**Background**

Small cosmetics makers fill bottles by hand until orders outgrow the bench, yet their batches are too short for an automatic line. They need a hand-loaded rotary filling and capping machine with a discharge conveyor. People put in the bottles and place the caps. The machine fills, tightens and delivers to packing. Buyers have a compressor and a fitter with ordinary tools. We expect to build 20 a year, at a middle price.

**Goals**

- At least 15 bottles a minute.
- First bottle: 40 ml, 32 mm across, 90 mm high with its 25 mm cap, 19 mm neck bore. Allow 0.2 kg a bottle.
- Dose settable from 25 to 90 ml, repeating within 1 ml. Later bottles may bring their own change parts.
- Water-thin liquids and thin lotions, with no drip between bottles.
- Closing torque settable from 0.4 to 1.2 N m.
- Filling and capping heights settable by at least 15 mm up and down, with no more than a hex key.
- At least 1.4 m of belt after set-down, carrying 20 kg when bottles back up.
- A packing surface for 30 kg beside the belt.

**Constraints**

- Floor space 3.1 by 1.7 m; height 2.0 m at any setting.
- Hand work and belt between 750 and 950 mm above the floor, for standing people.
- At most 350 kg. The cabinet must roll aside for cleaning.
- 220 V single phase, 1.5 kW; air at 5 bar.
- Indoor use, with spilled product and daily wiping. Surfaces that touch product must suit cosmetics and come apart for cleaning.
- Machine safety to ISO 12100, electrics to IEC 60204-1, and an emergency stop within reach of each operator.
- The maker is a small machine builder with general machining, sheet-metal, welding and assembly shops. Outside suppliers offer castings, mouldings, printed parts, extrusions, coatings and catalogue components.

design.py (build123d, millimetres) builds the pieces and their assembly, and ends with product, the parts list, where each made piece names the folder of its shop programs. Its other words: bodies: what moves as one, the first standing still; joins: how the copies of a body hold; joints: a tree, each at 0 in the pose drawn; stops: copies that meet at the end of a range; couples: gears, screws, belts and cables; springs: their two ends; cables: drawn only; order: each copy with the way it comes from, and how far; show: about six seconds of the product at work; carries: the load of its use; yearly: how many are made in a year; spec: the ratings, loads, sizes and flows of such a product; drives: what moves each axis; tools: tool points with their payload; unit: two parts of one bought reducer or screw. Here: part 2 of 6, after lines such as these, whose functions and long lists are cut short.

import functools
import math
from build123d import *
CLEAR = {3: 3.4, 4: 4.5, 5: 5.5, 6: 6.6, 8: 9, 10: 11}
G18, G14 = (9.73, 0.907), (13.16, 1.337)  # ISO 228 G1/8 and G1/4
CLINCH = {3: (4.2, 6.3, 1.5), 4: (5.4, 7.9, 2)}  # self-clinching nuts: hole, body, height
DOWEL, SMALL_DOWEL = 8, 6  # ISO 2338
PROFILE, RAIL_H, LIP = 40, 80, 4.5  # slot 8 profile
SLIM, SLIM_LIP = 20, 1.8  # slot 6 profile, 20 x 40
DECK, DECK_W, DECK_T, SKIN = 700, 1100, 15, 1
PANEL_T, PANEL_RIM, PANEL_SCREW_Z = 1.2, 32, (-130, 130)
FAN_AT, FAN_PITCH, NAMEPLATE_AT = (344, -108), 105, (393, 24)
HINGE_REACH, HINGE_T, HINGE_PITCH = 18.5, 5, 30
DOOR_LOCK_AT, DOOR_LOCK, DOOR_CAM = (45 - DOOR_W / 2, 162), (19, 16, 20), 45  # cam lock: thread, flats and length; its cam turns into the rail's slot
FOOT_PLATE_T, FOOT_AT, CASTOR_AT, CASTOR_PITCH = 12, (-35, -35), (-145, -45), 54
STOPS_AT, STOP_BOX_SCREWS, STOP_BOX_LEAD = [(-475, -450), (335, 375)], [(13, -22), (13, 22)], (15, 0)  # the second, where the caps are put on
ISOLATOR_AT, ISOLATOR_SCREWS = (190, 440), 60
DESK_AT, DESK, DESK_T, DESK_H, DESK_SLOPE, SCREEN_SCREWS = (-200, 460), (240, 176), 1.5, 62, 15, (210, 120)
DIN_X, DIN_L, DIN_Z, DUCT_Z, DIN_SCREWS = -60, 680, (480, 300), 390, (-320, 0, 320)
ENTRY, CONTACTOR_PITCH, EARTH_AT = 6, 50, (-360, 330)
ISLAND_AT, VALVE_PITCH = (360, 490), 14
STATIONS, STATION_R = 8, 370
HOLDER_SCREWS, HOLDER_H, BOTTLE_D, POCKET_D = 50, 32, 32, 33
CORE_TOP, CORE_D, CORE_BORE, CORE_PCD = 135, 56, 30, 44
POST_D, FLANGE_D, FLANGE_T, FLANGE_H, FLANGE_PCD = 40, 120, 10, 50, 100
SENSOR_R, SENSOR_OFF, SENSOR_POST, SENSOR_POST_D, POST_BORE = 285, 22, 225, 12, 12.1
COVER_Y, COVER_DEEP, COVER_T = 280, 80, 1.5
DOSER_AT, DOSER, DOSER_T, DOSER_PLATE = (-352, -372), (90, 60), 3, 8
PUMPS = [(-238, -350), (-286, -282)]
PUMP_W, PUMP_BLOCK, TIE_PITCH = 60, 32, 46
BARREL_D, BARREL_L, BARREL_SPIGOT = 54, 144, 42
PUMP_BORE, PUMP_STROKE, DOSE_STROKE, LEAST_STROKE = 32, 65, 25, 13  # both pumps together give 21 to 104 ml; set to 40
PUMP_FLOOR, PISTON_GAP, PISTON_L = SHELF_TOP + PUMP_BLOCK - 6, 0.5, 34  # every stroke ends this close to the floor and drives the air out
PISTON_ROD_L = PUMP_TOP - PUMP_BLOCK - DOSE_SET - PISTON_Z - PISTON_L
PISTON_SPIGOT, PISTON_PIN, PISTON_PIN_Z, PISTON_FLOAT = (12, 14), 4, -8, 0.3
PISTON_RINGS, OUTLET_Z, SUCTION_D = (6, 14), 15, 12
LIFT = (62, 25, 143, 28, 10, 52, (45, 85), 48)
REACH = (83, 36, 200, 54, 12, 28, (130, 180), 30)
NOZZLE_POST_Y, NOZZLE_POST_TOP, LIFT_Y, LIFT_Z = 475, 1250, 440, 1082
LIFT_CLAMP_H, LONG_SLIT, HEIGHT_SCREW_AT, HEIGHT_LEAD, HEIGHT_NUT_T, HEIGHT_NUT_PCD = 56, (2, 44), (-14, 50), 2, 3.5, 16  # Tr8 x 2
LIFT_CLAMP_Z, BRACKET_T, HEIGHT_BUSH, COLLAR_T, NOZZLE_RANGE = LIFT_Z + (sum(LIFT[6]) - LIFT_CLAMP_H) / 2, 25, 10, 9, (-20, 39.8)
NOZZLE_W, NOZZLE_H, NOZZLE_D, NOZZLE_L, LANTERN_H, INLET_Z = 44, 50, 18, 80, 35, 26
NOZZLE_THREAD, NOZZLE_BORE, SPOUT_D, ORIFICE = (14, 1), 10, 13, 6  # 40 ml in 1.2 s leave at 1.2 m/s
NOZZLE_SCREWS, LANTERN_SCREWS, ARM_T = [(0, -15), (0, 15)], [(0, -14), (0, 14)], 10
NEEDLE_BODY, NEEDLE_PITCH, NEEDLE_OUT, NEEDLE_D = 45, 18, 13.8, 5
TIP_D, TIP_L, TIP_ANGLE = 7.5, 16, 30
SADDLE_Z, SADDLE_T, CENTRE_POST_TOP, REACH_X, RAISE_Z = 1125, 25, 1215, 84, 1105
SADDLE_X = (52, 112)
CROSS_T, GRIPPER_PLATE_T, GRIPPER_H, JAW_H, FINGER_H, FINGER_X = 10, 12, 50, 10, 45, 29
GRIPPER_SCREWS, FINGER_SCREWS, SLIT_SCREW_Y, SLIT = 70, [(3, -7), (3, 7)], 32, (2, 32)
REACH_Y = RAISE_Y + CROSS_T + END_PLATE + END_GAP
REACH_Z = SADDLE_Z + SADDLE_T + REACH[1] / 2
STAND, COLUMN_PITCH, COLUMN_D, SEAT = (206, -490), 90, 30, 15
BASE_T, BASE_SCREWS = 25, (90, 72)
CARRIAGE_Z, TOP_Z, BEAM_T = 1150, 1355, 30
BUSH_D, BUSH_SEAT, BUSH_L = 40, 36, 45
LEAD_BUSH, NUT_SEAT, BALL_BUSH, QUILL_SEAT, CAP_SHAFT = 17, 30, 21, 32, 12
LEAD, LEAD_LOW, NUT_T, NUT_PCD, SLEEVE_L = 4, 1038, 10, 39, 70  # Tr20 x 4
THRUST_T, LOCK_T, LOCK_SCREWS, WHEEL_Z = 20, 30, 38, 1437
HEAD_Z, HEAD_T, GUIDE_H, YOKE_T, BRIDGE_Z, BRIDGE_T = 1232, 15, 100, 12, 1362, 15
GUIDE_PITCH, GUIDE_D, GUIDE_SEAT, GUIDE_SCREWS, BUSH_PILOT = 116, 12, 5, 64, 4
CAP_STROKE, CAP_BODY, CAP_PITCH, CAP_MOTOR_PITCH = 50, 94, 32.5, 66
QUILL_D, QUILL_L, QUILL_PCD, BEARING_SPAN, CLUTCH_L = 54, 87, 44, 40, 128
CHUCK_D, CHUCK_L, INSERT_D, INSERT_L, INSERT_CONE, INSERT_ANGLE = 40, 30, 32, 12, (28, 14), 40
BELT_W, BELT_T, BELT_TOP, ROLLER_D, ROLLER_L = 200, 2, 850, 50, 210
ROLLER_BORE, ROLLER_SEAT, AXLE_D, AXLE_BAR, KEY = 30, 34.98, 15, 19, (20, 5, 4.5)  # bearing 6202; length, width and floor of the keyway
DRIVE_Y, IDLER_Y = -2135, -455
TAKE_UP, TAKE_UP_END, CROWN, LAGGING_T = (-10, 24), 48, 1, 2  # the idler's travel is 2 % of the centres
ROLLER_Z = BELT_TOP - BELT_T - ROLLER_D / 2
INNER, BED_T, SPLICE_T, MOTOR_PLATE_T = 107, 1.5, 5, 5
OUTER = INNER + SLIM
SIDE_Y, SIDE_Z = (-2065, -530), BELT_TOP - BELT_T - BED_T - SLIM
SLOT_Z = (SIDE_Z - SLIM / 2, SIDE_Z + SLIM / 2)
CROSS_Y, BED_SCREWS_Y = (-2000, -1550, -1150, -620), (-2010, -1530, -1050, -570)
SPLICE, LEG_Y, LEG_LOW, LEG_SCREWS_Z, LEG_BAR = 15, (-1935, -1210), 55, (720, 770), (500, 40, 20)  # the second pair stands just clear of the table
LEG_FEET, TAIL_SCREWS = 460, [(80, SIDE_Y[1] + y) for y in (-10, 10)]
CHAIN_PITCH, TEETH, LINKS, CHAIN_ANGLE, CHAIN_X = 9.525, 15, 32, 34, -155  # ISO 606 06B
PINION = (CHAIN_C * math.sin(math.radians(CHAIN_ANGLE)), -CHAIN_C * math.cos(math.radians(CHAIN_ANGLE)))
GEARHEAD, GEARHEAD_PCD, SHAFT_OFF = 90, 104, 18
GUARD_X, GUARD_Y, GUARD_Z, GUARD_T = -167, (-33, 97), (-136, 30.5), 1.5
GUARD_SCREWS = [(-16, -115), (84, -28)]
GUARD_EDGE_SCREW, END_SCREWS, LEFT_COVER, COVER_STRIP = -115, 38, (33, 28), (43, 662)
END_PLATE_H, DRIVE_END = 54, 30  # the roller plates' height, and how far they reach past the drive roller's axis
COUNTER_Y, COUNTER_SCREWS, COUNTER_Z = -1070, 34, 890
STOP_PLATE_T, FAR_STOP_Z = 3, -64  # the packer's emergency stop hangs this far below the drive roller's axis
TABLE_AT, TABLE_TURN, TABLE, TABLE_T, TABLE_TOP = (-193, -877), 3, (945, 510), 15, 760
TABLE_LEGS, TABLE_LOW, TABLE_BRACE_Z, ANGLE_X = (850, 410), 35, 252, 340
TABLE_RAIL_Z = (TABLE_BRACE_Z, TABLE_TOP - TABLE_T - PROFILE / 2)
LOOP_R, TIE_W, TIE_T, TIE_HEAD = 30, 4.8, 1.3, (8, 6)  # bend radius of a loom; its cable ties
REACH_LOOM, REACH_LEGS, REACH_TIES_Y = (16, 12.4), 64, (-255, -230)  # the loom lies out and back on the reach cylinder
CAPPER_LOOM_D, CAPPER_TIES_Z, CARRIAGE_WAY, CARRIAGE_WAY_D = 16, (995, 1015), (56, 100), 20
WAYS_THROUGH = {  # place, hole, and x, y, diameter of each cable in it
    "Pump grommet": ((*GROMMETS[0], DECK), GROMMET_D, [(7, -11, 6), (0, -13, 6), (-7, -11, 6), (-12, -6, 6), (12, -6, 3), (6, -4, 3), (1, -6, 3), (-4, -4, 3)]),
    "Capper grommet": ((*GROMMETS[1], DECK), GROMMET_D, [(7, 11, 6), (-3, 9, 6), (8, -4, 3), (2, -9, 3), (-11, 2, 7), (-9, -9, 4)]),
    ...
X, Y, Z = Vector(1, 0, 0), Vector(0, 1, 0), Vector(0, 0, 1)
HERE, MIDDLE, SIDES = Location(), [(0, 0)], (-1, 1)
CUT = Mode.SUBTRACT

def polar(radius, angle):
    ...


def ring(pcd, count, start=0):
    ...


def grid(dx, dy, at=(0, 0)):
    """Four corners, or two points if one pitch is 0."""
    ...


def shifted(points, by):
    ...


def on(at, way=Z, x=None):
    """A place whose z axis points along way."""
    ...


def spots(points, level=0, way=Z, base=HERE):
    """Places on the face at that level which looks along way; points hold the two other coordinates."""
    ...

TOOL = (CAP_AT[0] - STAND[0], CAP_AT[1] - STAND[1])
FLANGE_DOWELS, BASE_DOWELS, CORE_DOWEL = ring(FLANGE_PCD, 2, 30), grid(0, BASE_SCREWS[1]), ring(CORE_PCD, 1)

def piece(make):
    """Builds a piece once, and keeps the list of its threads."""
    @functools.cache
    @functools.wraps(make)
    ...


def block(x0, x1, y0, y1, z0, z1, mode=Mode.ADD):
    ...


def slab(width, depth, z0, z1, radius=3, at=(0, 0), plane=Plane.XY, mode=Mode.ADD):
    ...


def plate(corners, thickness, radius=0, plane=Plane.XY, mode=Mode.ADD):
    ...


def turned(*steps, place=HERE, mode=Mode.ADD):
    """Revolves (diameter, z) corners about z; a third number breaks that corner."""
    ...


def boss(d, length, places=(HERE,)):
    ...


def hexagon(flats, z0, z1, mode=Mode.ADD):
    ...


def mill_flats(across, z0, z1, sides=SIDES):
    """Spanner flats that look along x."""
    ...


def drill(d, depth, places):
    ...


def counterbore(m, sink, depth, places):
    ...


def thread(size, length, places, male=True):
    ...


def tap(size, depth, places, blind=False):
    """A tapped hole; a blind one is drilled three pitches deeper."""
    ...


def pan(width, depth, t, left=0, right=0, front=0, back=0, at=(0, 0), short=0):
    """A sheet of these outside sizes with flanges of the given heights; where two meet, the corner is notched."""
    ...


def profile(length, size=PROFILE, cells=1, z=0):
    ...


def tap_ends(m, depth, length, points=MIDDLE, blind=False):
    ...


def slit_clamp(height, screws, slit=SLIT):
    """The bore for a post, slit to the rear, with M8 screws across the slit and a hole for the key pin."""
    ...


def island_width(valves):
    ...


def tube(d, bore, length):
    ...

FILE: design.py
@piece
def make_pump_shelf():
    pumps = shifted(PUMPS, (-DOSER_AT[0], -DOSER_AT[1]))
    with BuildPart() as shelf:
        plate([(-50, -35), (52, -35), (78, -10), (146, -10), (146, 54), (98, 122), (34, 122), (0, 35), (-50, 35)], DOSER_PLATE, 5)
        tap(5, DOSER_PLATE, spots([p for at in pumps for p in grid(TIE_PITCH, TIE_PITCH, at)], DOSER_PLATE))
        drill(28, DOSER_PLATE, spots(pumps, DOSER_PLATE))
    return shelf.part


@piece
def make_valve_block():
    with BuildPart() as valve:
        slab(PUMP_W, PUMP_W, 0, PUMP_BLOCK, 4)
        drill(BARREL_SPIGOT, 6, spots(MIDDLE, PUMP_BLOCK))
        drill(CLEAR[5], PUMP_BLOCK, spots(grid(TIE_PITCH, TIE_PITCH), PUMP_BLOCK))
        for place, depth in ((spots(MIDDLE, 0, -Z), PUMP_BLOCK), (spots([(0, OUTLET_Z)], PUMP_W / 2, Y), PUMP_W / 2)):  # inlet and outlet
            drill(11.8, depth, place)
            tap(G14, 9, place)
    return valve.part


@piece
def make_barrel():
    spigot, top = BARREL_SPIGOT - 0.06, BARREL_L + 5.8
    with BuildPart() as barrel:
        turned((PUMP_BORE, -5.8, 0.5), (spigot, -5.8, 0.5), (spigot, -4.1), (39.6, -4.1), (39.6, -1.9), (spigot, -1.9), (spigot, 0), (BARREL_D, 0, 0.5),
               (BARREL_D, BARREL_L, 0.5), (spigot, BARREL_L), (spigot, top, 0.5), (PUMP_BORE, top, 1.5))
    return barrel.part


@piece
def make_pump_head():
    with BuildPart() as head:
        slab(PUMP_W, PUMP_W, 0, PUMP_BLOCK, 4)
        drill(BARREL_SPIGOT, 9, spots(MIDDLE, 0, -Z))
        tap((30, 1.5), PUMP_BLOCK - 9, spots(MIDDLE, PUMP_BLOCK))
        drill(CLEAR[5], PUMP_BLOCK, spots(grid(TIE_PITCH, TIE_PITCH), PUMP_BLOCK))
        drill(2.5, 11, spots([(0, 7.4)], PUMP_W / 2, Y))  # vent behind the piston
    return head.part


@piece
def make_piston():  # its face is closed, and it floats on the rod's spigot and cross pin
    d, root = PUMP_BORE - 0.15, PUMP_BORE - 5
    grooves = [p for z in PISTON_RINGS for p in ((d, z - 2), (root, z - 2), (root, z + 2), (d, z + 2))]
    with BuildPart() as piston:
        turned((0, 0), (d, 0, 1), *grooves, (d, PISTON_L, 1), (0, PISTON_L))
        drill(PISTON_SPIGOT[0] + PISTON_FLOAT, PISTON_SPIGOT[1] + 1, spots(MIDDLE, PISTON_L))
        drill(PISTON_PIN + PISTON_FLOAT, PUMP_BORE, spots([(0, PISTON_L + PISTON_PIN_Z)], PUMP_BORE / 2, X))
    return piston.part


ROD_FLATS = (17, PISTON_ROD_L - 14, PISTON_ROD_L)


@piece
def make_piston_rod():
    spigot, length = PISTON_SPIGOT
    with BuildPart() as rod:
        turned((0, -length), (spigot, -length, 1), (spigot, 0), (20, 0, 0.5), (20, PISTON_ROD_L, 0.5), (0, PISTON_ROD_L))
        tap((10, 1.25), 17, spots(MIDDLE, PISTON_ROD_L), True)
        drill(PISTON_PIN, spigot, spots([(0, PISTON_PIN_Z)], spigot / 2, X))
        mill_flats(*ROD_FLATS)
    return rod.part


# Nozzle station

def post_block(front, height, screws):
    rear = POST_D / 2 - 2 + LONG_SLIT[1]
    slab(64, rear - front, 0, height, 3, (0, (rear + front) / 2))
    slit_clamp(height, screws, LONG_SLIT)


LIFT_CLAMP_SCREWS = (14, 42)


@piece
def make_lift_clamp():
    with BuildPart() as clamp:
        post_block(LIFT_Y - NOZZLE_POST_Y, LIFT_CLAMP_H, LIFT_CLAMP_SCREWS)
        tap(4, 12, spots(grid(LIFT[5], LIFT[6][1] - LIFT[6][0], (0, LIFT_CLAMP_H / 2)), LIFT_Y - NOZZLE_POST_Y, -Y), True)
        drill(10.5, LIFT_CLAMP_H, spots([HEIGHT_SCREW_AT], LIFT_CLAMP_H))
        tap(3, 8, spots(shifted(ring(HEIGHT_NUT_PCD, 4, 45), HEIGHT_SCREW_AT), 0, -Z), True)
    return clamp.part


@piece
def make_screw_bracket():
    with BuildPart() as bracket:
        post_block(-28, BRACKET_T, [BRACKET_T / 2])
        drill(HEIGHT_BUSH, BRACKET_T, spots([HEIGHT_SCREW_AT], BRACKET_T))
    return bracket.part


@piece
def make_nozzle_arm():
    reach = LIFT_Y - LIFT[1] / 2 - STATION_R
    with BuildPart() as arm:
        slab(LIFT[0], 94, 0, ARM_T, 5, (0, 23))
        drill(20, ARM_T, spots(MIDDLE, ARM_T))
        drill(CLEAR[5], ARM_T, spots(NOZZLE_SCREWS + grid(LIFT[7], 0, (0, reach)), ARM_T))
    return arm.part


@piece
def make_nozzle_body():
    with BuildPart() as body:
        slab(NOZZLE_W, NOZZLE_W, 0, NOZZLE_H, 4)
        drill(11, INLET_Z, spots(MIDDLE, 0, -Z))
        tap(NOZZLE_THREAD, 16, spots(MIDDLE, 0, -Z), True)
        drill(14.8, 2.2, spots(MIDDLE, 0, -Z))  # O-ring 12 x 1.5, squeezed 20 %
        drill(5.2, NOZZLE_H, spots(MIDDLE, NOZZLE_H))
        drill(8.3, 2.6, spots(MIDDLE, NOZZLE_H))  # O-ring 4.7 x 2, squeezed 17 %
        drill(11.8, NOZZLE_W, spots([(0, INLET_Z)], NOZZLE_W / 2, X))
        for s in SIDES:
            tap(G14, 10, spots([(0, INLET_Z)], s * NOZZLE_W / 2, s * X))
        tap(5, 12, spots(NOZZLE_SCREWS, 0, -Z), True)
        tap(4, 10, spots(LANTERN_SCREWS, NOZZLE_H), True)
    return body.part


SEAT_Z = 5 - NOZZLE_L  # the PTFE tip centres itself on the upper edge of the reamed orifice
NOZZLE_FLATS = (16, -26, -14)


@piece
def make_nozzle_tube():
    d, point = NOZZLE_THREAD[0], (NOZZLE_BORE - ORIFICE) / 2 / math.tan(math.radians(118 / 2))
    with BuildPart() as nozzle:
        turned((ORIFICE, -NOZZLE_L), (SPOUT_D, -NOZZLE_L, 2), (SPOUT_D, 40 - NOZZLE_L), (NOZZLE_D, 44 - NOZZLE_L), (NOZZLE_D, 0), (12.4, 0), (12.4, 2), (d, 2), (d, 14, 0.7),
               (NOZZLE_BORE, 14), (NOZZLE_BORE, SEAT_Z + point), (ORIFICE, SEAT_Z))
        thread(NOZZLE_THREAD, 12, spots(MIDDLE, 14))
        mill_flats(*NOZZLE_FLATS)
    return nozzle.part


NEEDLE_LOW, NEEDLE_TOP = SEAT_Z + TIP_L, NOZZLE_H + LANTERN_H - NEEDLE_OUT
NEEDLE_FLATS = (4, NEEDLE_TOP - 9, NEEDLE_TOP - 2)


@piece
def make_needle():
    stud = [(NEEDLE_D, 0), (3, 0), (3, 1.5), (4, 1.5), (4, 8, 0.5), (0, 8)]
    with BuildPart() as needle:
        turned(*[(d, NEEDLE_LOW - z, *broken) for d, z, *broken in stud[::-1]], *[(d, NEEDLE_TOP + z, *broken) for d, z, *broken in stud])
        thread(4, 6.5, spots(MIDDLE, NEEDLE_TOP + 8) + spots(MIDDLE, NEEDLE_LOW - 8, -Z))
        mill_flats(*NEEDLE_FLATS)
    return needle.part


@piece
def make_needle_tip():  # it seals at z = 0
    rise = 0.5 / math.tan(math.radians(TIP_ANGLE))
    with BuildPart() as tip:
        turned((0, (3 - ORIFICE) * rise), (3, (3 - ORIFICE) * rise), (TIP_D, (TIP_D - ORIFICE) * rise), (TIP_D, TIP_L, 0.5), (0, TIP_L))
        tap(4, 10, spots(MIDDLE, TIP_L), True)
    return tip.part


@piece
def make_lantern():
    with BuildPart() as lantern:
        turned((5.2, 0), (42, 0, 0.5), (42, LANTERN_H, 0.5), (12, LANTERN_H), (12, 8), (5.2, 8))
        counterbore(4, 23, LANTERN_H, spots(LANTERN_SCREWS, LANTERN_H))
        tap(3, 8, spots(grid(NEEDLE_PITCH, NEEDLE_PITCH), LANTERN_H), True)
        drill(6, 42, spots([(0, 12)], 21, X))  # a leak shows here
    return lantern.part


# Transfer head

REACH_SCREWS = [p for z in REACH[6] for p in grid(REACH[5], 0, (REACH_X, REACH_Y + z))]


@piece
def make_saddle_arm():
    left, right = SADDLE_X
    with BuildPart() as arm:
        plate([(-32, 50), (-32, -35), (left, -150), (left, -330), (right, -330), (right, -110), (32, -5), (32, 50)], SADDLE_T, 10)
        slit_clamp(SADDLE_T, [SADDLE_T / 2])
        tap(4, 12, spots(REACH_SCREWS, SADDLE_T), True)
    return arm.part


@piece
def make_cross_plate():
    with BuildPart() as cross:
        slab(157, 62, 0, CROSS_T, 3, (46.5, 65))
        tap(4, CROSS_T, spots([p for z in LIFT[6] for p in grid(LIFT[5], 0, (0, z))], CROSS_T))
        drill(CLEAR[5], CROSS_T, spots(grid(REACH[7], 0, (REACH_X, REACH_Z - RAISE_Z)), CROSS_T))
    return cross.part


@piece
def make_gripper_plate():
    with BuildPart() as adapter:
        slab(86, 36, 0, GRIPPER_PLATE_T)
        counterbore(5, 5.5, GRIPPER_PLATE_T, spots(grid(LIFT[7], 0), 0, -Z))
        drill(CLEAR[4], GRIPPER_PLATE_T, spots(grid(GRIPPER_SCREWS, 0), GRIPPER_PLATE_T))
    return adapter.part


@piece
def make_finger():
    with BuildPart() as finger:
        slab(18, 26, 0, FINGER_H, 1)
        drill(BOTTLE_D, FINGER_H, spots([(-6 - BOTTLE_D / 2, 0)], FINGER_H))
        counterbore(4, 21, FINGER_H, spots(FINGER_SCREWS, 0, -Z))
    return finger.part


# Capper

COLUMNS = grid(COLUMN_PITCH, 0)
COLUMN_L = TOP_Z - DECK
GUIDE_L = BRIDGE_Z - CARRIAGE_Z - BEAM_T + 2 * GUIDE_SEAT


@piece
def make_capper_base():
    with BuildPart() as base:
        slab(136, 100, 0, BASE_T, 4)
        drill(COLUMN_D, BASE_T - SEAT, spots(COLUMNS, BASE_T))
        counterbore(8, 9, BASE_T, spots(COLUMNS, 0, -Z))
        counterbore(8, 9, BASE_T, spots(grid(*BASE_SCREWS), BASE_T))
        drill(DOWEL, BASE_T, spots(BASE_DOWELS, BASE_T))
    return base.part


@piece
def make_column():
    with BuildPart() as column:
        turned((0, 0), (COLUMN_D, 0, 1), (COLUMN_D, COLUMN_L, 1), (0, COLUMN_L))
        tap_ends(8, 22, COLUMN_L, blind=True)
    return column.part


@piece
def make_top_plate():
    with BuildPart() as top:
        slab(132, 50, 0, BEAM_T)
        drill(COLUMN_D, SEAT, spots(COLUMNS, 0, -Z))
        counterbore(8, 9, BEAM_T, spots(COLUMNS, BEAM_T))
        drill(LEAD_BUSH, BEAM_T, spots(MIDDLE, BEAM_T))
        tap(5, 13, spots(grid(LOCK_SCREWS, 0), BEAM_T), True)
    return top.part


@piece
def make_thrust_block():
    with BuildPart() as thrust:
        slab(60, 44, 0, THRUST_T)
        drill(28.2, THRUST_T, spots(MIDDLE, THRUST_T))  # thrust bearing 51102
        drill(CLEAR[5], THRUST_T, spots(grid(LOCK_SCREWS, 0), THRUST_T))
    return thrust.part


@piece
def make_lock_block():
    with BuildPart() as lock:
        slab(48, 40, 0, LOCK_T)
        drill(POST_BORE, LOCK_T, spots(MIDDLE, LOCK_T))
        drill(CLEAR[5], LOCK_T, spots(grid(LOCK_SCREWS, 0), LOCK_T))
        tap(6, 15, spots([(0, LOCK_T / 2)], -20, -Y))
    return lock.part


@piece
def make_carriage():
    x, y = round(TOOL[0]), round(TOOL[1])
    with BuildPart() as carriage:
        plate([(-72, -30), (80, -30), (80, 90), (x + 48, 140), (x + 48, y + 78), (x - 48, y + 78), (x - 48, 150), (-72, 30)], BEAM_T, 10)
        drill(BUSH_SEAT, BEAM_T, spots(COLUMNS, BEAM_T))
        drill(NUT_SEAT, BEAM_T, spots(MIDDLE, BEAM_T))
        tap(4, 12, spots(ring(NUT_PCD, 4, 45), 0, -Z), True)
        drill(QUILL_D + 4, BEAM_T, spots([TOOL], BEAM_T))
        drill(GUIDE_D, GUIDE_SEAT, spots(grid(0, GUIDE_PITCH, TOOL), BEAM_T))
        drill(CLEAR[6], BEAM_T, spots(grid(0, GUIDE_PITCH, TOOL), BEAM_T))
        drill(CARRIAGE_WAY_D, BEAM_T, spots([CARRIAGE_WAY], BEAM_T))  # the loom's grommet
    return carriage.part


@piece
def make_column_bush():
    bore, seat = COLUMN_D + 0.12, BUSH_SEAT + 0.06  # pressing closes the bore by 0.05
    with BuildPart() as bush:
        turned((bore, -14, 0.5), (seat, -14, 0.7), (seat, 0), (BUSH_D, 0), (BUSH_D, BUSH_L, 1), (bore, BUSH_L, 0.5))
    return bush.part


@piece
def make_stop_sleeve():
    with BuildPart() as sleeve:
        turned((CLEAR[8], 0), (30, 0, 1), (30, SLEEVE_L, 0.5), (20.2, SLEEVE_L, 0.5), (20.2, 8), (CLEAR[8], 8))
    return sleeve.part


@piece
def make_guide_rod():
    with BuildPart() as rod:
        turned((0, 0), (GUIDE_D, 0, 0.5), (GUIDE_D, GUIDE_L, 0.5), (0, GUIDE_L))
        tap_ends(6, 13, GUIDE_L, blind=True)
    return rod.part


@piece
def make_head_plate():
    with BuildPart() as head:
        slab(84, GUIDE_PITCH + 30, 0, HEAD_T)
        drill(QUILL_SEAT, HEAD_T, spots(MIDDLE, HEAD_T))
        drill(14, HEAD_T, spots(grid(0, GUIDE_PITCH), HEAD_T))
        drill(BALL_BUSH, BUSH_PILOT, spots(grid(0, GUIDE_PITCH), HEAD_T))  # the lower ball bushes locate the guide blocks
        counterbore(4, 5, HEAD_T, spots(ring(QUILL_PCD, 4, 45), HEAD_T))
        counterbore(5, 6, HEAD_T, spots(grid(CAP_MOTOR_PITCH, CAP_MOTOR_PITCH), 0, -Z))
        counterbore(6, 7, HEAD_T, spots(grid(GUIDE_SCREWS, GUIDE_PITCH), 0, -Z))
    return head.part


@piece
def make_guide_block():
    """Drawn lying: the bore for two 12 x 21 x 30 ball bushes runs along y."""
    with BuildPart() as guide:
        block(-40, 40, 0, GUIDE_H, -15, 15)
        drill(BALL_BUSH, GUIDE_H, spots(MIDDLE, GUIDE_H, Y))
        tap(6, 15, spots(grid(GUIDE_SCREWS, 0), GUIDE_H, Y) + spots(grid(GUIDE_SCREWS, 0), 0, -Y), True)
    return guide.part


@piece
def make_bush_spacer():
    return tube(20, 16, GUIDE_H + BUSH_PILOT - 60.2)


@piece
def make_yoke():
    with BuildPart() as yoke:
        slab(80, GUIDE_PITCH + 30, 0, YOKE_T)
        drill(CLEAR[8], YOKE_T, spots(MIDDLE, YOKE_T))
        drill(14, YOKE_T, spots(grid(0, GUIDE_PITCH), YOKE_T))
        drill(CLEAR[6], YOKE_T, spots(grid(GUIDE_SCREWS, GUIDE_PITCH), YOKE_T))
    return yoke.part


@piece
def make_bridge():
    with BuildPart() as bridge:
        slab(50, GUIDE_PITCH + 26, 0, BRIDGE_T)
        drill(16, BRIDGE_T, spots(MIDDLE, BRIDGE_T))
        drill(GUIDE_D, GUIDE_SEAT, spots(grid(0, GUIDE_PITCH), 0, -Z))
        drill(CLEAR[6], BRIDGE_T, spots(grid(0, GUIDE_PITCH), BRIDGE_T))
        counterbore(6, 7, BRIDGE_T, spots(grid(CAP_PITCH, CAP_PITCH), 0, -Z))
    return bridge.part


SPINDLE_SET_Z = QUILL_L - 12


@piece
def make_spindle_housing():
    with BuildPart() as housing:
        turned((32, 0, 0.5), (QUILL_D, 0, 0.5), (QUILL_D, QUILL_L, 0.5), (31.97, QUILL_L), (31.97, QUILL_L + 4, 0.5), (28, QUILL_L + 4), (28, BEARING_SPAN), (32, BEARING_SPAN))
        tap_ends(4, 12, QUILL_L, ring(QUILL_PCD, 4, 45), True)
        drill(7, 16, spots([(0, SPINDLE_SET_Z)], QUILL_D / 2, X))  # key hole for the set screw
    return housing.part


@piece
def make_bearing_spacer():
    return tube(31.9, 28, BEARING_SPAN - 18)


@piece
def make_spindle_spacer():  # the clutch tightens against this, not through the balls
    return tube(20, 15.1, BEARING_SPAN - 18)


@piece
def make_bearing_cap():
    with BuildPart() as cap:
        turned((28, 0), (QUILL_D, 0, 0.5), (QUILL_D, 5, 0.5), (28, 5))
        drill(CLEAR[4], 5, spots(ring(QUILL_PCD, 4, 45), 5))
    return cap.part


@piece
def make_spindle():
    with BuildPart() as spindle:  # seats for two 6002 bearings
        turned((0, -18), (12, -18, 1.2), (12, -2.5), (9.5, -2.5), (9.5, 1), (15, 1, 0.5), (15, BEARING_SPAN), (20, BEARING_SPAN), (20, 50), (24, 52), (24, QUILL_L, 0.5),
               (CAP_SHAFT, QUILL_L, 0.5), (CAP_SHAFT, QUILL_L - 22), (0, QUILL_L - 22))
        thread(12, 15.5, spots(MIDDLE, -18, -Z))
        tap(5, 7, spots([(0, SPINDLE_SET_Z)], 12, X))
    return spindle.part


CHUCK_FLATS = (36, CHUCK_L - 12, CHUCK_L)


@piece
def make_chuck():  # a cup for the rubber insert
    with BuildPart() as chuck:
        turned((INSERT_D, 0, 1), (CHUCK_D, 0, 1), (CHUCK_D, CHUCK_L, 1), (0, CHUCK_L), (0, INSERT_L), (INSERT_D, INSERT_L))
        tap(12, CHUCK_L - INSERT_L, spots(MIDDLE, CHUCK_L))
        mill_flats(*CHUCK_FLATS)
    return chuck.part


# Conveyor: side pieces are drawn with x along the belt and y up

SIDE_L = SIDE_Y[1] - SIDE_Y[0]
SPLICES = [grid(2 * SPLICE, SLIM, (y, SIDE_Z)) for y in SIDE_Y]
GUSSET_TOP = [p for leg in LEG_Y for p in grid(50, 0, (leg, SLOT_Z[0]))]
GUSSET_LOW = [(leg + y, z) for leg in LEG_Y for y, z in zip((-10, 10), LEG_SCREWS_Z)]
CROSS_SCREWS = [(y, SLOT_Z[1]) for y in CROSS_Y]


def from_roller(points, y=DRIVE_Y):
    return shifted(points, (-y, -ROLLER_Z))


@piece
def make_conveyor_rail():
    holes = [(z - SIDE_Z, y - SIDE_Y[0]) for y, z in SPLICES[0][2:] + SPLICES[1][:2] + GUSSET_TOP + CROSS_SCREWS]
    with BuildPart() as rail:
        profile(SIDE_L, SLIM, 2)
        drill(5.3, SLIM, spots(holes, SLIM / 2, X))
    return rail.part


@piece
def make_cross_bar():
    with BuildPart() as bar:
        block(-10, 10, -10, 10, 0, 2 * INNER)
        tap_ends(5, 12, 2 * INNER, blind=True)
    return bar.part


@piece
def make_slider_bed():
    with BuildPart() as bed:
        slab(2 * OUTER, SIDE_L - 2, 0, BED_T, 2, (0, SIDE_L / 2))
        slab(ROLLER_L, 90, 0, BED_T, 2, (0, SIDE_L))  # carries the belt where the bottles are set down
        drill(CLEAR[4], BED_T, spots([p for y in BED_SCREWS_Y for p in grid(INNER + OUTER, 0, (0, y - SIDE_Y[0]))], BED_T))
    return bed.part


def drive_plate(side, screws=()):
    length = SIDE_Y[0] - DRIVE_Y + DRIVE_END
    with BuildPart() as end:
        slab(length, END_PLATE_H, -SLIM / 2, SLIM / 2, 2, (length / 2 - DRIVE_END, 0))
        drill(ROLLER_SEAT, 11, spots(MIDDLE, -side * SLIM / 2, -side * Z))  # bearing 6202
        drill(30, SLIM, spots(MIDDLE, SLIM / 2))
        drill(CLEAR[5], SLIM, spots(from_roller(SPLICES[0][:2]), SLIM / 2))
        for place in spots(screws, SLIM / 2):
            tap(5, 12, [place], True)
    return end.part


@piece
def make_left_drive_plate():
    return drive_plate(-1)


@piece
def make_right_drive_plate():
    return drive_plate(1, grid(END_SCREWS, END_SCREWS))


@piece
def make_idler_plate():
    length = IDLER_Y - SIDE_Y[1] + TAKE_UP_END
    with BuildPart() as end:
        slab(length, END_PLATE_H, -SLIM / 2, SLIM / 2, 2, (TAKE_UP_END - length / 2, 0))
        with BuildSketch():  # take-up slot
            with Locations((sum(TAKE_UP) / 2, 0)):
                SlotCenterToCenter(TAKE_UP[1] - TAKE_UP[0], AXLE_D + 0.2)
        extrude(amount=SLIM, both=True, mode=CUT)
        drill(CLEAR[6], 20, spots(MIDDLE, TAKE_UP_END, X))
        drill(CLEAR[5], SLIM, spots(from_roller(SPLICES[1][2:], IDLER_Y), SLIM / 2))
    return end.part


@piece
def make_splice_plate():
    with BuildPart() as splice:
        slab(2 * SPLICE + 20, 38, 0, SPLICE_T)
        tap(5, SPLICE_T, spots(grid(2 * SPLICE, SLIM), SPLICE_T))
    return splice.part


@piece
def make_tail_bracket():
    with BuildPart() as bracket:
        pan(40, 48, SPLICE_T, right=SIDE_Z + 19 - DECK, at=(INNER - 20, 0))
        drill(CLEAR[6], SPLICE_T, spots(shifted(TAIL_SCREWS, (0, -SIDE_Y[1])), SPLICE_T))
        tap(5, SPLICE_T, spots(grid(2 * SPLICE, SLIM, (0, SIDE_Z - DECK)), INNER, X))
    return bracket.part


@piece
def make_leg_gusset():
    with BuildPart() as gusset:
        plate([(-20, -120), (20, -120), (36, -24), (36, 4), (-36, 4), (-36, -24)], SPLICE_T, 4)
        tap(5, SPLICE_T, spots(shifted(GUSSET_TOP[:2] + GUSSET_LOW[:2], (-LEG_Y[0], -SIDE_Z)), SPLICE_T))
    return gusset.part


@piece
def make_conveyor_leg():
    with BuildPart() as leg:
        profile(SIDE_Z - SLIM - LEG_LOW, SLIM, 2)
        tap(5, 18, spots(grid(0, SLIM), 0, -Z))
        drill(5.3, SLIM, spots(shifted(GUSSET_LOW[:2], (-LEG_Y[0], -LEG_LOW)), SLIM / 2, X))
    return leg.part


@piece
def make_leg_bar():
    with BuildPart() as bar:
        block(-LEG_BAR[0] / 2, LEG_BAR[0] / 2, -LEG_BAR[1] / 2, LEG_BAR[1] / 2, 0, LEG_BAR[2])
        drill(CLEAR[5], LEG_BAR[2], spots(grid(INNER + OUTER, SLIM), LEG_BAR[2]))
        tap(8, LEG_BAR[2], spots(grid(LEG_FEET, 0), LEG_BAR[2]))
    return bar.part


def crown(d):
    """The face between the collars: its outer quarters taper, which keeps the belt on track."""
    edge = (ROLLER_L - BELT_W - 1) / 2
    return [(d - CROWN, edge), (d, ROLLER_L / 4), (d, ROLLER_L * 3 / 4), (d - CROWN, ROLLER_L - edge)]


def roller(d, seat):
    collar = ROLLER_D + 2 * BELT_T
    end = [(ROLLER_BORE, seat), (ROLLER_SEAT, seat), (ROLLER_SEAT, 0, 0.5), (collar, 0, 1), (collar, crown(d)[0][1])]
    with BuildPart() as drum:
        turned(*end, *crown(d), *[(bore, ROLLER_L - z, *broken) for bore, z, *broken in end[::-1]])
    return drum.part


@piece
def make_drive_roller():
    return roller(ROLLER_D - 2 * LAGGING_T, 25)


@piece
def make_idler_roller():
    return roller(ROLLER_D, 11)  # bearings 6202


KEY_Z = -CHAIN_X - INNER - 9


def stub(length):
    end = ROLLER_L / 2 - INNER
    turned((0, end - 25), (ROLLER_SEAT + 0.05, end - 25, 1), (ROLLER_SEAT + 0.05, end), (20, end), (20, 0), (AXLE_D, 0), (AXLE_D, length, 0.5), (0, length))


@piece
def make_drive_stub():
    with BuildPart() as shaft:
        stub(KEY_Z + 13)
        with BuildSketch(Plane.YZ.offset(KEY[2])):  # DIN 6885 key 5 x 5 x 20
            with Locations((0, KEY_Z)):
                SlotOverall(*KEY[:2], rotation=90)
        extrude(amount=5, mode=CUT)
    return shaft.part


@piece
def make_plain_stub():
    with BuildPart() as shaft:
        stub(12)
    return shaft.part


@piece
def make_idler_spacer():
    return tube(21, 15.2, INNER - ROLLER_L / 2 - 0.5)


@piece
def make_idler_shaft():
    end, shoulder = OUTER - 1, ROLLER_L / 2 - 11.1
    with BuildPart() as shaft:
        turned((0, -end), (AXLE_D, -end, 0.5), (AXLE_D, -shoulder), (AXLE_BAR, -shoulder), (AXLE_BAR, shoulder), (AXLE_D, shoulder), (AXLE_D, end, 0.5), (0, end))
        tap(6, 15, spots(grid(0, INNER + OUTER), 7.5, X))
    return shaft.part


def side_cover(side, width, start, holes):
    """An angle over the rail. The leg that lies on the rail's outer face is on z = 0, and the belt's direction is x times side."""
    top, end = GUARD_Z[1], IDLER_Y - DRIVE_Y + TAKE_UP_END
    low = SIDE_Z - SLIM - ROLLER_Z
    with BuildPart() as cover:
        pan(end - start, top - low, COVER_T, back=width, at=(-side * (start + end) / 2, (top + low) / 2))
        if side < 0:  # the leg stops at the motor plate, the top runs on to the roller
            block(start, GUARD_Y[1] + 1, low, top, 0, 2 * COVER_T + 2, CUT)
        else:  # a lug reaches down the drive plate, under the lower end screws
            slab(2 * DRIVE_END, END_PLATE_H / 2, 0, COVER_T, 2, (0, -END_PLATE_H / 4))
        drill(CLEAR[5], COVER_T, spots([(-side * x, y) for x, y in from_roller(holes)], COVER_T))
    return cover.part


@piece
def make_left_cover():
    return side_cover(-1, *LEFT_COVER, SPLICES[1] + GUSSET_TOP + CROSS_SCREWS)


@piece
def make_cover_strip():
    with BuildPart() as strip:
        slab(*COVER_STRIP, 0, COVER_T, 2, (-COVER_STRIP[0] / 2, COVER_STRIP[1] / 2))
    return strip.part


@piece
def make_right_cover():
    return side_cover(1, 22, -DRIVE_END, SPLICES[0] + SPLICES[1] + GUSSET_TOP + CROSS_SCREWS + grid(COUNTER_SCREWS, 0, (COUNTER_Y, SLOT_Z[0]))
                      + grid(END_SCREWS, END_SCREWS, (DRIVE_Y, ROLLER_Z)))


GEARHEAD_SCREWS = shifted(ring(GEARHEAD_PCD, 4, 45), (PINION[0], PINION[1] - SHAFT_OFF))


@piece
def make_motor_plate():
    with BuildPart() as mount:
        slab(GUARD_Y[1] - GUARD_Y[0] - 6, GUARD_Z[1] - GUARD_Z[0] - 6, 0, MOTOR_PLATE_T, 3, (sum(GUARD_Y) / 2, sum(GUARD_Z) / 2))
        drill(18, MOTOR_PLATE_T, spots(MIDDLE, MOTOR_PLATE_T))
        with BuildSketch():  # the motor slides 2 each way to set the chain
            for width, points in ((34.4, [PINION]), (CLEAR[6], GEARHEAD_SCREWS)):
                with Locations(*points):
                    SlotCenterToCenter(4, width, rotation=90)
        extrude(amount=MOTOR_PLATE_T, mode=CUT)
        drill(CLEAR[5], MOTOR_PLATE_T, spots(from_roller(SPLICES[0]), MOTOR_PLATE_T))
        tap(5, MOTOR_PLATE_T, spots(GUARD_SCREWS, MOTOR_PLATE_T))
        block(GUARD_Y[0] + GUARD_T, GUARD_Y[0] + 4, GUARD_EDGE_SCREW - 8, GUARD_EDGE_SCREW + 8, 0, MOTOR_PLATE_T)
        tap(3, 7, spots([(GUARD_EDGE_SCREW, MOTOR_PLATE_T / 2)], GUARD_Y[0] + GUARD_T, -X), True)
    return mount.part


@piece
def make_chain_guard():
    deep = -GUARD_X - OUTER
    with BuildPart() as guard:
        pan(GUARD_Y[1] - GUARD_Y[0], GUARD_Z[1] - GUARD_Z[0], GUARD_T, deep + 3, deep - 2, deep, deep + 3, (sum(GUARD_Y) / 2, sum(GUARD_Z) / 2))
        block(GUARD_Y[0] + 2 * GUARD_T, 27, GUARD_Z[1] - GUARD_T, GUARD_Z[1], deep, deep + SLIM)  # over the bearing plate
        drill(CLEAR[5], GUARD_T, spots(GUARD_SCREWS, GUARD_T))
        drill(CLEAR[3], GUARD_T, spots([(GUARD_EDGE_SCREW, deep - MOTOR_PLATE_T / 2)], GUARD_Y[0], -X))
    return guard.part


@piece
def make_guard_spacer():
    return tube(10, 6, -GUARD_X - GUARD_T - OUTER - MOTOR_PLATE_T)


@piece
def make_stop_plate():  # held by the end screws; the stop box is screwed on from behind
    top, low = 26, FAR_STOP_Z - 34
    with BuildPart() as mount:
        slab(2 * DRIVE_END, top - low, 0, STOP_PLATE_T, 3, (0, (top + low) / 2))
        drill(CLEAR[5], STOP_PLATE_T, spots(grid(END_SCREWS, END_SCREWS), STOP_PLATE_T))
        drill(CLEAR[4], STOP_PLATE_T, spots(shifted(STOP_BOX_SCREWS, (0, FAR_STOP_Z)), STOP_PLATE_T))
        drill(14, STOP_PLATE_T, spots(shifted([STOP_BOX_LEAD], (0, FAR_STOP_Z)), STOP_PLATE_T))
    return mount.part


@piece
def make_counter_bracket():
    with BuildPart() as bracket:
        slab(28, 48, 0, 20, 2, (1, 0))
        drill(POST_BORE, 20, spots(MIDDLE, 20))
        tap(6, 10, spots([(0, 10)], 15, X))
        counterbore(4, 4, 28, spots(grid(COUNTER_SCREWS, 0, (0, 10)), 15, X))
    return bracket.part


# Table

@piece
def make_table_leg():
    with BuildPart() as leg:
        profile(TABLE_TOP - TABLE_T - TABLE_LOW)
        tap(8, 24, spots(MIDDLE, 0, -Z))
        for way in (X, Y):
            drill(7, PROFILE, spots([(0, z - TABLE_LOW) for z in TABLE_RAIL_Z], PROFILE / 2, way))
    return leg.part


def table_rail(pitch):
    with BuildPart() as rail:
        profile(pitch - PROFILE)
        tap_ends(8, 20, pitch - PROFILE)
    return rail.part


@piece
def make_long_table_rail():
    return table_rail(TABLE_LEGS[0])


@piece
def make_short_table_rail():
    return table_rail(TABLE_LEGS[1])


@piece
def make_table_angle():
    with BuildPart() as angle:
        pan(30, 32, 2, front=32, at=(0, 16))
        drill(4.5, 2, spots([(0, 21)], 2))
        drill(CLEAR[6], 2, spots([(0, PROFILE / 2)], 0, -Y))
    return angle.part


ANGLES = [Rot(0, 0, turn) * on((x, PROFILE / 2 - TABLE_LEGS[1] / 2, 0), -Z, -X) for turn in (0, 180) for x in (-ANGLE_X, ANGLE_X)]


@piece
def make_table_top():
    with BuildPart() as top:
        slab(*TABLE, 0, TABLE_T, 4)
        drill(3, 11.5, [angle * Pos(0, 21) for angle in ANGLES])
    return top.part

# Standard parts

@functools.cache
def screw(standard, m, length):
    key = {3: 2.5, 4: 3, 5: 4, 6: 5, 8: 6, 10: 8}.get(m, 2.5)
    with BuildPart() as part:
        shank = [(0, -length), (m, -length, min(0.6, 0.12 * m))]
        if standard == "ISO4762":
            head, top = {3: 5.5, 4: 7, 5: 8.5, 6: 10, 8: 13, 10: 16}[m], m
            turned(*shank, (m, 0), (head, 0), (head, top, 0.1 * m), (0, top))
        elif standard == "ISO10642":
            top, key = 0, 0.8 * key
            turned(*shank, (m, -0.62 * m), (2.24 * m, 0), (0, 0))
        elif standard in ("ISO4026", "ROD"):
            top, key = 0, m / 2
            turned(*shank, (m, 0), (0, 0))
        elif standard == "TAPPING":
            top = 3.5
            turned((0, -length), (0.8, -length), (m, 0.8 * m - length), (m, 0), (8, 0), (8, 2), (5.2, top), (0, top))
        else:
            head, top, key = {3: 5.7, 4: 7.6, 5: 9.5, 6: 10.5, 8: 14}[m], 0.55 * m, 0.8 * key
            turned(*shank, (m, 0), (head, 0), (head, 0.15 * top), (0.9 * head, 0.4 * top), (0.68 * head, 0.75 * top), (0.45 * head, top), (0, top))
        if standard != "ROD":
            hexagon(key, top - 0.4 * m, top, CUT)
    return part.part


@functools.cache
def nut(m, flats, height):
    with BuildPart() as part:
        hexagon(flats, 0, height)
        drill(m, height, spots(MIDDLE, height))
    return part.part


@functools.cache
def dowel(d, length):
    with BuildPart() as pin:
        turned((0, 0), (d, 0, 0.6), (d, length, 0.6), (0, length))
    return pin.part


@functools.cache
def o_ring(bore, cord):
    with BuildPart() as seal:
        Torus((bore + cord) / 2, cord / 2)
    return seal.part


@functools.cache
def clinch_nut(m):
    hole, body, height = CLINCH[m]
    with BuildPart() as part:
        turned((m, -0.9), (hole, -0.9), (hole, 0), (body, 0), (body, height), (m, height))
    return part.part


def threaded_nut(size, flats, height):
    with BuildPart() as part:
        hexagon(flats, 0, height)
        tap(size, height, spots(MIDDLE, height))
    return part.part


def hammer_nut(m, length, width, thick, neck):
    """The shoulders that bear on the lips lie on z = 0; the groove runs along x."""
    with BuildPart() as part:
        turned((0, -thick), (length, -thick, thick * 0.6), (length, 0), (width - 0.1, 0), (width - 0.1, neck), (0, neck))
        Box(width, 2 * length, 4 * thick, mode=Mode.INTERSECT)
        tap(m, thick + neck, spots(MIDDLE, neck))
    return part.part


@piece
def make_hammer_nut():
    return hammer_nut(6, 19, 7.8, 5, 2.2)


@piece
def make_small_hammer_nut():
    return hammer_nut(4, 10.5, 5.8, 3, 1.2)


def levelling_foot(m, stud, base, height, flats):
    with BuildPart() as foot:
        turned((0, 0), (base, 0), (base, 0.3 * height, 1.5), (1.6 * m, 0.62 * height), (m, 0.62 * height), (m, height + stud, 1), (0, height + stud))
        hexagon(flats, 0.74 * height, height)
        thread(m, stud, spots(MIDDLE, height + stud))
    return foot.part


@piece
def make_machine_foot():
    return levelling_foot(16, 100, 80, 35, 24)


@piece
def make_small_foot():
    return levelling_foot(8, 30, 50, 25, 13)


@piece
def make_castor():
    with BuildPart() as castor:
        slab(70, 70, -3, 0, 6)
        drill(CLEAR[6], 3, spots(grid(CASTOR_PITCH, CASTOR_PITCH)))
        boss(52, 15, spots(MIDDLE, -3, -Z))
        for y in (-15, 18):
            plate([(-19, -18), (8, -72), (30, -72), (19, -18)], 3, plane=Plane.XZ.offset(-y))
        turned((0, -18), (10, -18), (10, -12), (75, -12, 3), (75, 12, 3), (10, 12), (10, 18), (0, 18), place=on((20, 0, -62.5), Y))
    return castor.part


def hinge_leaf(side, knuckles):
    """The pin is the z axis; the leaf lies on y = -HINGE_T."""
    with BuildPart() as leaf:
        block(side * (HINGE_T + 0.3), side * 28, -HINGE_T, 0, -25, 25)
        for z0, z1 in knuckles:
            boss(2 * HINGE_T, z1 - z0, spots(MIDDLE, z0))
            block(0, side * 8, -HINGE_T, 0, z0, z1)
        for place in spots(grid(0, HINGE_PITCH, (side * HINGE_REACH, 0)), 0, Y):
            turned((0, 0), (13.44, 0), (CLEAR[6], -3.42), (CLEAR[6], -HINGE_T), (0, -HINGE_T), place=place, mode=CUT)
        if side > 0:
            boss(5, 50, spots(MIDDLE, -25))
        else:
            drill(5.1, 50, spots(MIDDLE, 25))
    return leaf.part


@piece
def make_frame_leaf():
    return hinge_leaf(1, [(-25, -12), (12, 25)])


@piece
def make_door_leaf():
    return hinge_leaf(-1, [(-11.9, 11.9)])


@piece
def make_door_catch():
    with BuildPart() as catch:
        block(-30, 30, -5, 0, -10, 38)
        block(-30, 30, 0, PROFILE - PANEL_T, 26, 38)
        drill(CLEAR[6], 5, spots(grid(36, 0), 0, Y))
    return catch.part


@piece
def make_lock_barrel():
    d, across, length = DOOR_LOCK
    with BuildPart() as barrel:
        turned((13.1, -length), (d, -length), (d, 0), (23, 0), (23, 2.5, 1), (13.1, 2.5))
        mill_flats(across, -length, 0)
        thread((d, 1), length, [HERE])
    return barrel.part


@piece
def make_lock_plug():
    root = -DOOR_LOCK[2] - 0.2
    with BuildPart() as plug:
        boss(13, 2.5 - root, spots(MIDDLE, root))
        block(-3.9, 3.9, -1.15, 1.15, -14, 2.5, CUT)
        slab(16, DOOR_CAM + 8, root - 2, root, 3, (0, DOOR_CAM / 2 - 4))
        hexagon(8, root - 5.5, root - 2)
    return plug.part


@piece
def make_lock_nut():
    return threaded_nut((DOOR_LOCK[0], 1), 22, 3)


@piece
def make_star_knob():
    with BuildPart() as knob:
        with BuildSketch(Plane.XY.offset(10)) as star:
            Circle(16)
            with PolarLocations(18, 7):
                Circle(4.8, mode=CUT)
            fillet(star.vertices(), 1.9)
        extrude(amount=11)
        turned((0, 10), (33, 10), (33, 16), (20, 20), (0, 21), mode=Mode.INTERSECT)
        turned((0, -12), (6, -12, 0.6), (6, 0), (12, 0), (12, 10), (0, 10))
        thread(6, 12, [HERE])
    return knob.part


@functools.cache
def grommet(name):
    _, hole, lanes = WAYS_THROUGH[name]
    with BuildPart() as plug:
        turned((0, 0), (hole - 2, 0), (hole - 2, -16), (hole, -16, 0.5), (hole, 0), (hole + 6, 0), (hole + 6, 4, 1), (0, 4))
        for x, y, d in lanes:
            drill(d, 4, spots([(x, y)], 4))
    return plug.part


@piece
def make_edge_trim():
    with BuildPart() as trim:
        slab(86, 46, 0, 1.5, 11)
        slab(80, 40, -4, 0, 8)
        slab(78, 38, -4, 1.5, 7, mode=CUT)
    return trim.part


@piece
def make_cable_clip():
    half = [(6, -11), (6, 0), (3, 0), (3, SLIM_LIP), (3.6, SLIM_LIP), (2.6, 4.5), (1.8, 4.5), (1.8, -1.5)]
    with BuildPart() as clip:
        plate(half + [(-u, v) for u, v in half[::-1]], 10, plane=Plane.XZ.offset(-5))
        drill(7, 10, spots([(0, -6)], 5, Y))
        block(-2, 2, -5, 5, -11, -6, CUT)
    return clip.part


def cable_tie(held, head):
    """A strap drawn tight round the outline that it holds."""
    with BuildPart() as tie:
        with BuildSketch() as strap:
            add(held)
            offset(amount=TIE_T)
        extrude(strap.sketch, TIE_W / 2, both=True)
        with Locations(head):
            Box(TIE_HEAD[0], *TIE_HEAD, align=(Align.CENTER, Align.CENTER, Align.MIN))
        extrude(held, TIE_HEAD[0], both=True, mode=CUT)
    return tie.part


@piece
def make_reach_tie():  # round the saddle arm, the cylinder and both legs of the loom
    half = [(REACH[0] / 2, 0), (REACH[0] / 2, REACH[1]), ((REACH_LEGS + REACH_LOOM[0]) / 2, REACH[1] + REACH_LOOM[1])]
    with BuildSketch() as held:
        Polygon(*[(x - REACH_X, -SADDLE_T) for x in SADDLE_X], *half, *[(-u, v) for u, v in half[::-1]], align=None)
    return cable_tie(held.sketch, on((0, -SADDLE_T, 0), -Y))


@piece
def make_column_tie():
    apart = (COLUMN_D + CAPPER_LOOM_D) / 2
    angle = math.degrees(math.asin((COLUMN_D - CAPPER_LOOM_D) / 2 / apart))
    column, lines = Vector(polar(COLUMN_D / 2, angle)), apart * Y + Vector(polar(CAPPER_LOOM_D / 2, angle))
    with BuildSketch() as held:
        with BuildLine():
            CenterArc((0, 0), COLUMN_D / 2, 180 - angle, 180 + 2 * angle)
            CenterArc((0, apart), CAPPER_LOOM_D / 2, angle, 180 - 2 * angle)
            mirror(Line(column, lines), Plane.YZ)
        make_face()
    return cable_tie(held.sketch, on((0, apart + CAPPER_LOOM_D / 2, 0), Y))


@piece
def make_deck_bush():
    with BuildPart() as bush:
        turned((CORE_BORE - 2, -10), (CORE_BORE, -10, 0.4), (CORE_BORE, 0), (POST_D - 1, 0), (POST_D - 1, 2, 0.6), (CORE_BORE - 2, 2, 1))
    return bush.part


# Panel devices: the panel's face is z = 0

@piece
def make_fan_filter():
    with BuildPart() as grille:
        slab(126, 126, 0, 10, 5)
        with Locations((0, 0, 5)), GridLocations(1, 9, 1, 10):
            Box(92, 5, 10, mode=CUT)
        counterbore(4, 5, 10, spots(grid(FAN_PITCH, FAN_PITCH), 10))
    return grille.part


@piece
def make_fan():
    with BuildPart() as fan:
        slab(120, 120, 0, 38, 5)
        drill(114, 38, spots(MIDDLE, 38))
        boss(50, 34, spots(MIDDLE, 4))
        block(-58, 58, -3, 3, 35, 38)
        with Locations(*[Rot(0, 0, 72 * k) * Pos(38, 0, 18) * Rot(35, 0, 0) for k in range(5)]):
            Box(32, 26, 1.5)
        tap(4, 10, spots(grid(FAN_PITCH, FAN_PITCH), 0, -Z))
    return fan.part


def button_barrel():
    turned((0, -45), (20, -45), (20, -14), (22, -14), (22, 0), (29.5, 0), (29.5, 8, 1), (0, 8))
    thread((22, 1.5), 14, [HERE])


def mushroom(z):
    turned((0, z), (20, z), (20, z + 10), (40, z + 12), (40, z + 22, 3), (0, z + 24))


@piece
def make_start_button():
    with BuildPart() as button:
        button_barrel()
        turned((0, 8), (23, 8), (23, 14, 1), (0, 14))
    return button.part


@piece
def make_mode_switch():
    with BuildPart() as switch:
        button_barrel()
        slab(7, 24, 8, 22, 2)
    return switch.part


@piece
def make_isolator():
    with BuildPart() as switch:
        slab(80, 100, 0, 62, 6)
        boss(56, 6, spots(MIDDLE, 62))
        slab(12, 50, 68, 88)
        drill(CORE_BORE, 25, spots(MIDDLE, 0, -Z))
        tap(4, 12, spots(grid(ISOLATOR_SCREWS, 0), 0, -Z))
        drill(6, 3, spots(grid(66, 86), 62))
    return switch.part


@piece
def make_button_nut():
    return threaded_nut((22, 1.5), 27, 5)


@piece
def make_gland_nut():
    return threaded_nut((20, 1.5), 26, 5)


@piece
def make_small_gland_nut():
    return threaded_nut((16, 1.5), 22, 5)


def bulkhead(m, bore, *nose):
    with BuildPart() as fitting:
        turned((0, -12), (m, -12, 1), (m, 0), *nose, (0, nose[-1][1]))
        hexagon(m + 6, 0, 6)
        drill(bore, 60, spots(MIDDLE, 40))
        thread((m, 1.5), 12, [HERE])
    return fitting.part


@piece
def make_cable_gland():
    return bulkhead(20, 12, (20, 8), (25, 8), (25, 20), (17, 27))


@piece
def make_inlet_union():
    return bulkhead(20, SUCTION_D, (20, 6), (17, 6), (17, 28, 1))


@piece
def make_air_union():
    return bulkhead(16, 8, (16, 6), (14, 6), (14, 16, 1))


@piece
def make_small_gland():
    return bulkhead(16, 6, (16, 8), (19, 8), (19, 16), (12, 21))


@piece
def make_touch_screen():
    with BuildPart() as screen:
        slab(224, 160, 0, 8, 6)
        slab(154, 88, 7.5, 8, 1, mode=CUT)
        slab(190, 136, -32, 0, 2)
        tap(4, 6, spots(grid(*SCREEN_SCREWS), 0, -Z))
    return screen.part


@piece
def make_stop_box():
    with BuildPart() as box:
        slab(68, 68, 0, 55, 6)
        drill(14, 20, spots([STOP_BOX_LEAD], 0, -Z))
        tap(4, 12, spots(STOP_BOX_SCREWS, 0, -Z))
        drill(6, 3, spots(grid(54, 54), 55))
    return box.part


@piece
def make_stop_head():
    with BuildPart() as head:
        mushroom(0)
    return head.part


@piece
def make_reset_button():
    with BuildPart() as button:
        turned((0, 0), (22, 0), (22, 10, 1.5), (0, 10))
    return button.part


# Controls: the plate's face is z = 0, and y is up

@piece
def make_din_rail():  # EN 60715 35 x 7.5
    half = [(13.5, 0), (13.5, 6.5), (17.5, 6.5), (17.5, 7.5), (12.5, 7.5), (12.5, 1)]
    with BuildPart() as rail:
        plate(half + [(-u, v) for u, v in half[::-1]], DIN_L, plane=Plane.YZ.offset(-DIN_L / 2))
        drill(CLEAR[4], 1, spots([(x, 0) for x in DIN_SCREWS], 1))
    return rail.part


@piece
def make_wire_duct():
    with BuildPart() as duct:
        block(-DIN_L / 2, DIN_L / 2, -25, 25, 0, 60)
        block(-DIN_L / 2, DIN_L / 2, -23.5, 23.5, 1, 60, CUT)
        with Locations((0, 0, 40)), GridLocations(10, 1, 67, 1):
            Box(6, 60, 50, mode=CUT)
        drill(CLEAR[4], 1, spots([(x, 0) for x in DIN_SCREWS], 1))
    return duct.part


@functools.cache
def module(width, height, depth):
    """A case that snaps on the rail, with a row of screw terminals above and below."""
    ways = [10 * k for k in range(-12, 13) if abs(10 * k) <= width / 2 - 5]
    with BuildPart() as case:
        block(-width / 2, width / 2, -height / 2, height / 2, 4, depth - 14)
        slab(width - 1, height - 30, depth - 14, depth, 2)
        block(-width, width, -17.5, 17.5, 6.5, 7.5, CUT)
        block(-width, width, -16.9, 16.9, 4, 6.5, CUT)
        block(-width, width, -21, -19, 4, 24, CUT)  # frees the catch
        with Locations(*[(x, s * height / 2, 30) for x in ways for s in SIDES]):
            Box(8.4, 2 * ENTRY, 28, mode=CUT)
        drill(4.5, 3, spots([(x, s * (height / 2 - 7)) for x in ways for s in SIDES], depth - 14))
    return case.part


@piece
def make_earth_tag():
    with BuildPart() as tag:
        boss(10, 0.8)
        block(0, 12, -2.5, 2.5, 0, 0.8)
        boss(5.5, 10, [on((10, 0, 3), X)])
        drill(5.3, 0.8, spots(MIDDLE, 0.8))
    return tag.part


@piece
def make_mains_plug():  # GB 1002, three flat pins
    with BuildPart() as plug:
        turned((0, 0), (13, 0), (16, 22), (38, 34), (38, 56, 2), (0, 56))
        with Locations((0, 0, 65)), PolarLocations(9, 3):
            Box(6.3, 1.5, 18)
    return plug.part


def island_ports(valves):
    """Working ports A and B of each valve, then the supply and the socket."""
    edge = island_width(valves) / 2 - 6
    return [(VALVE_PITCH * (k - (valves - 1) / 2), z) for k in range(valves) for z in (18, 34)] + [(-edge, 26), (edge, 26)]


def island(valves):
    width = island_width(valves)
    with BuildPart() as terminal:
        block(-width / 2, width / 2, -35, 35, 0, 44)
        with Locations((0, -8, 50)), GridLocations(VALVE_PITCH, 1, valves, 1):
            Box(VALVE_PITCH - 1, 54, 12)
        drill(6, 10, spots(island_ports(valves)[:-2], 35, Y))
        drill(8, 10, spots(island_ports(valves)[-2:], 35, Y))
        drill(CLEAR[4], 44, spots(grid(width - 12, 0), 44))
    return terminal.part


@piece
def make_lower_island():
    return island(5)


@piece
def make_upper_island():
    return island(4)


@piece
def make_distributor():
    width = island_width(4)
    with BuildPart() as box:
        slab(width, 70, 0, 44, 3)
        drill(8, 10, spots(island_ports(4), 35, Y))
        drill(CLEAR[4], 44, spots(grid(width - 12, 0), 44))
    return box.part
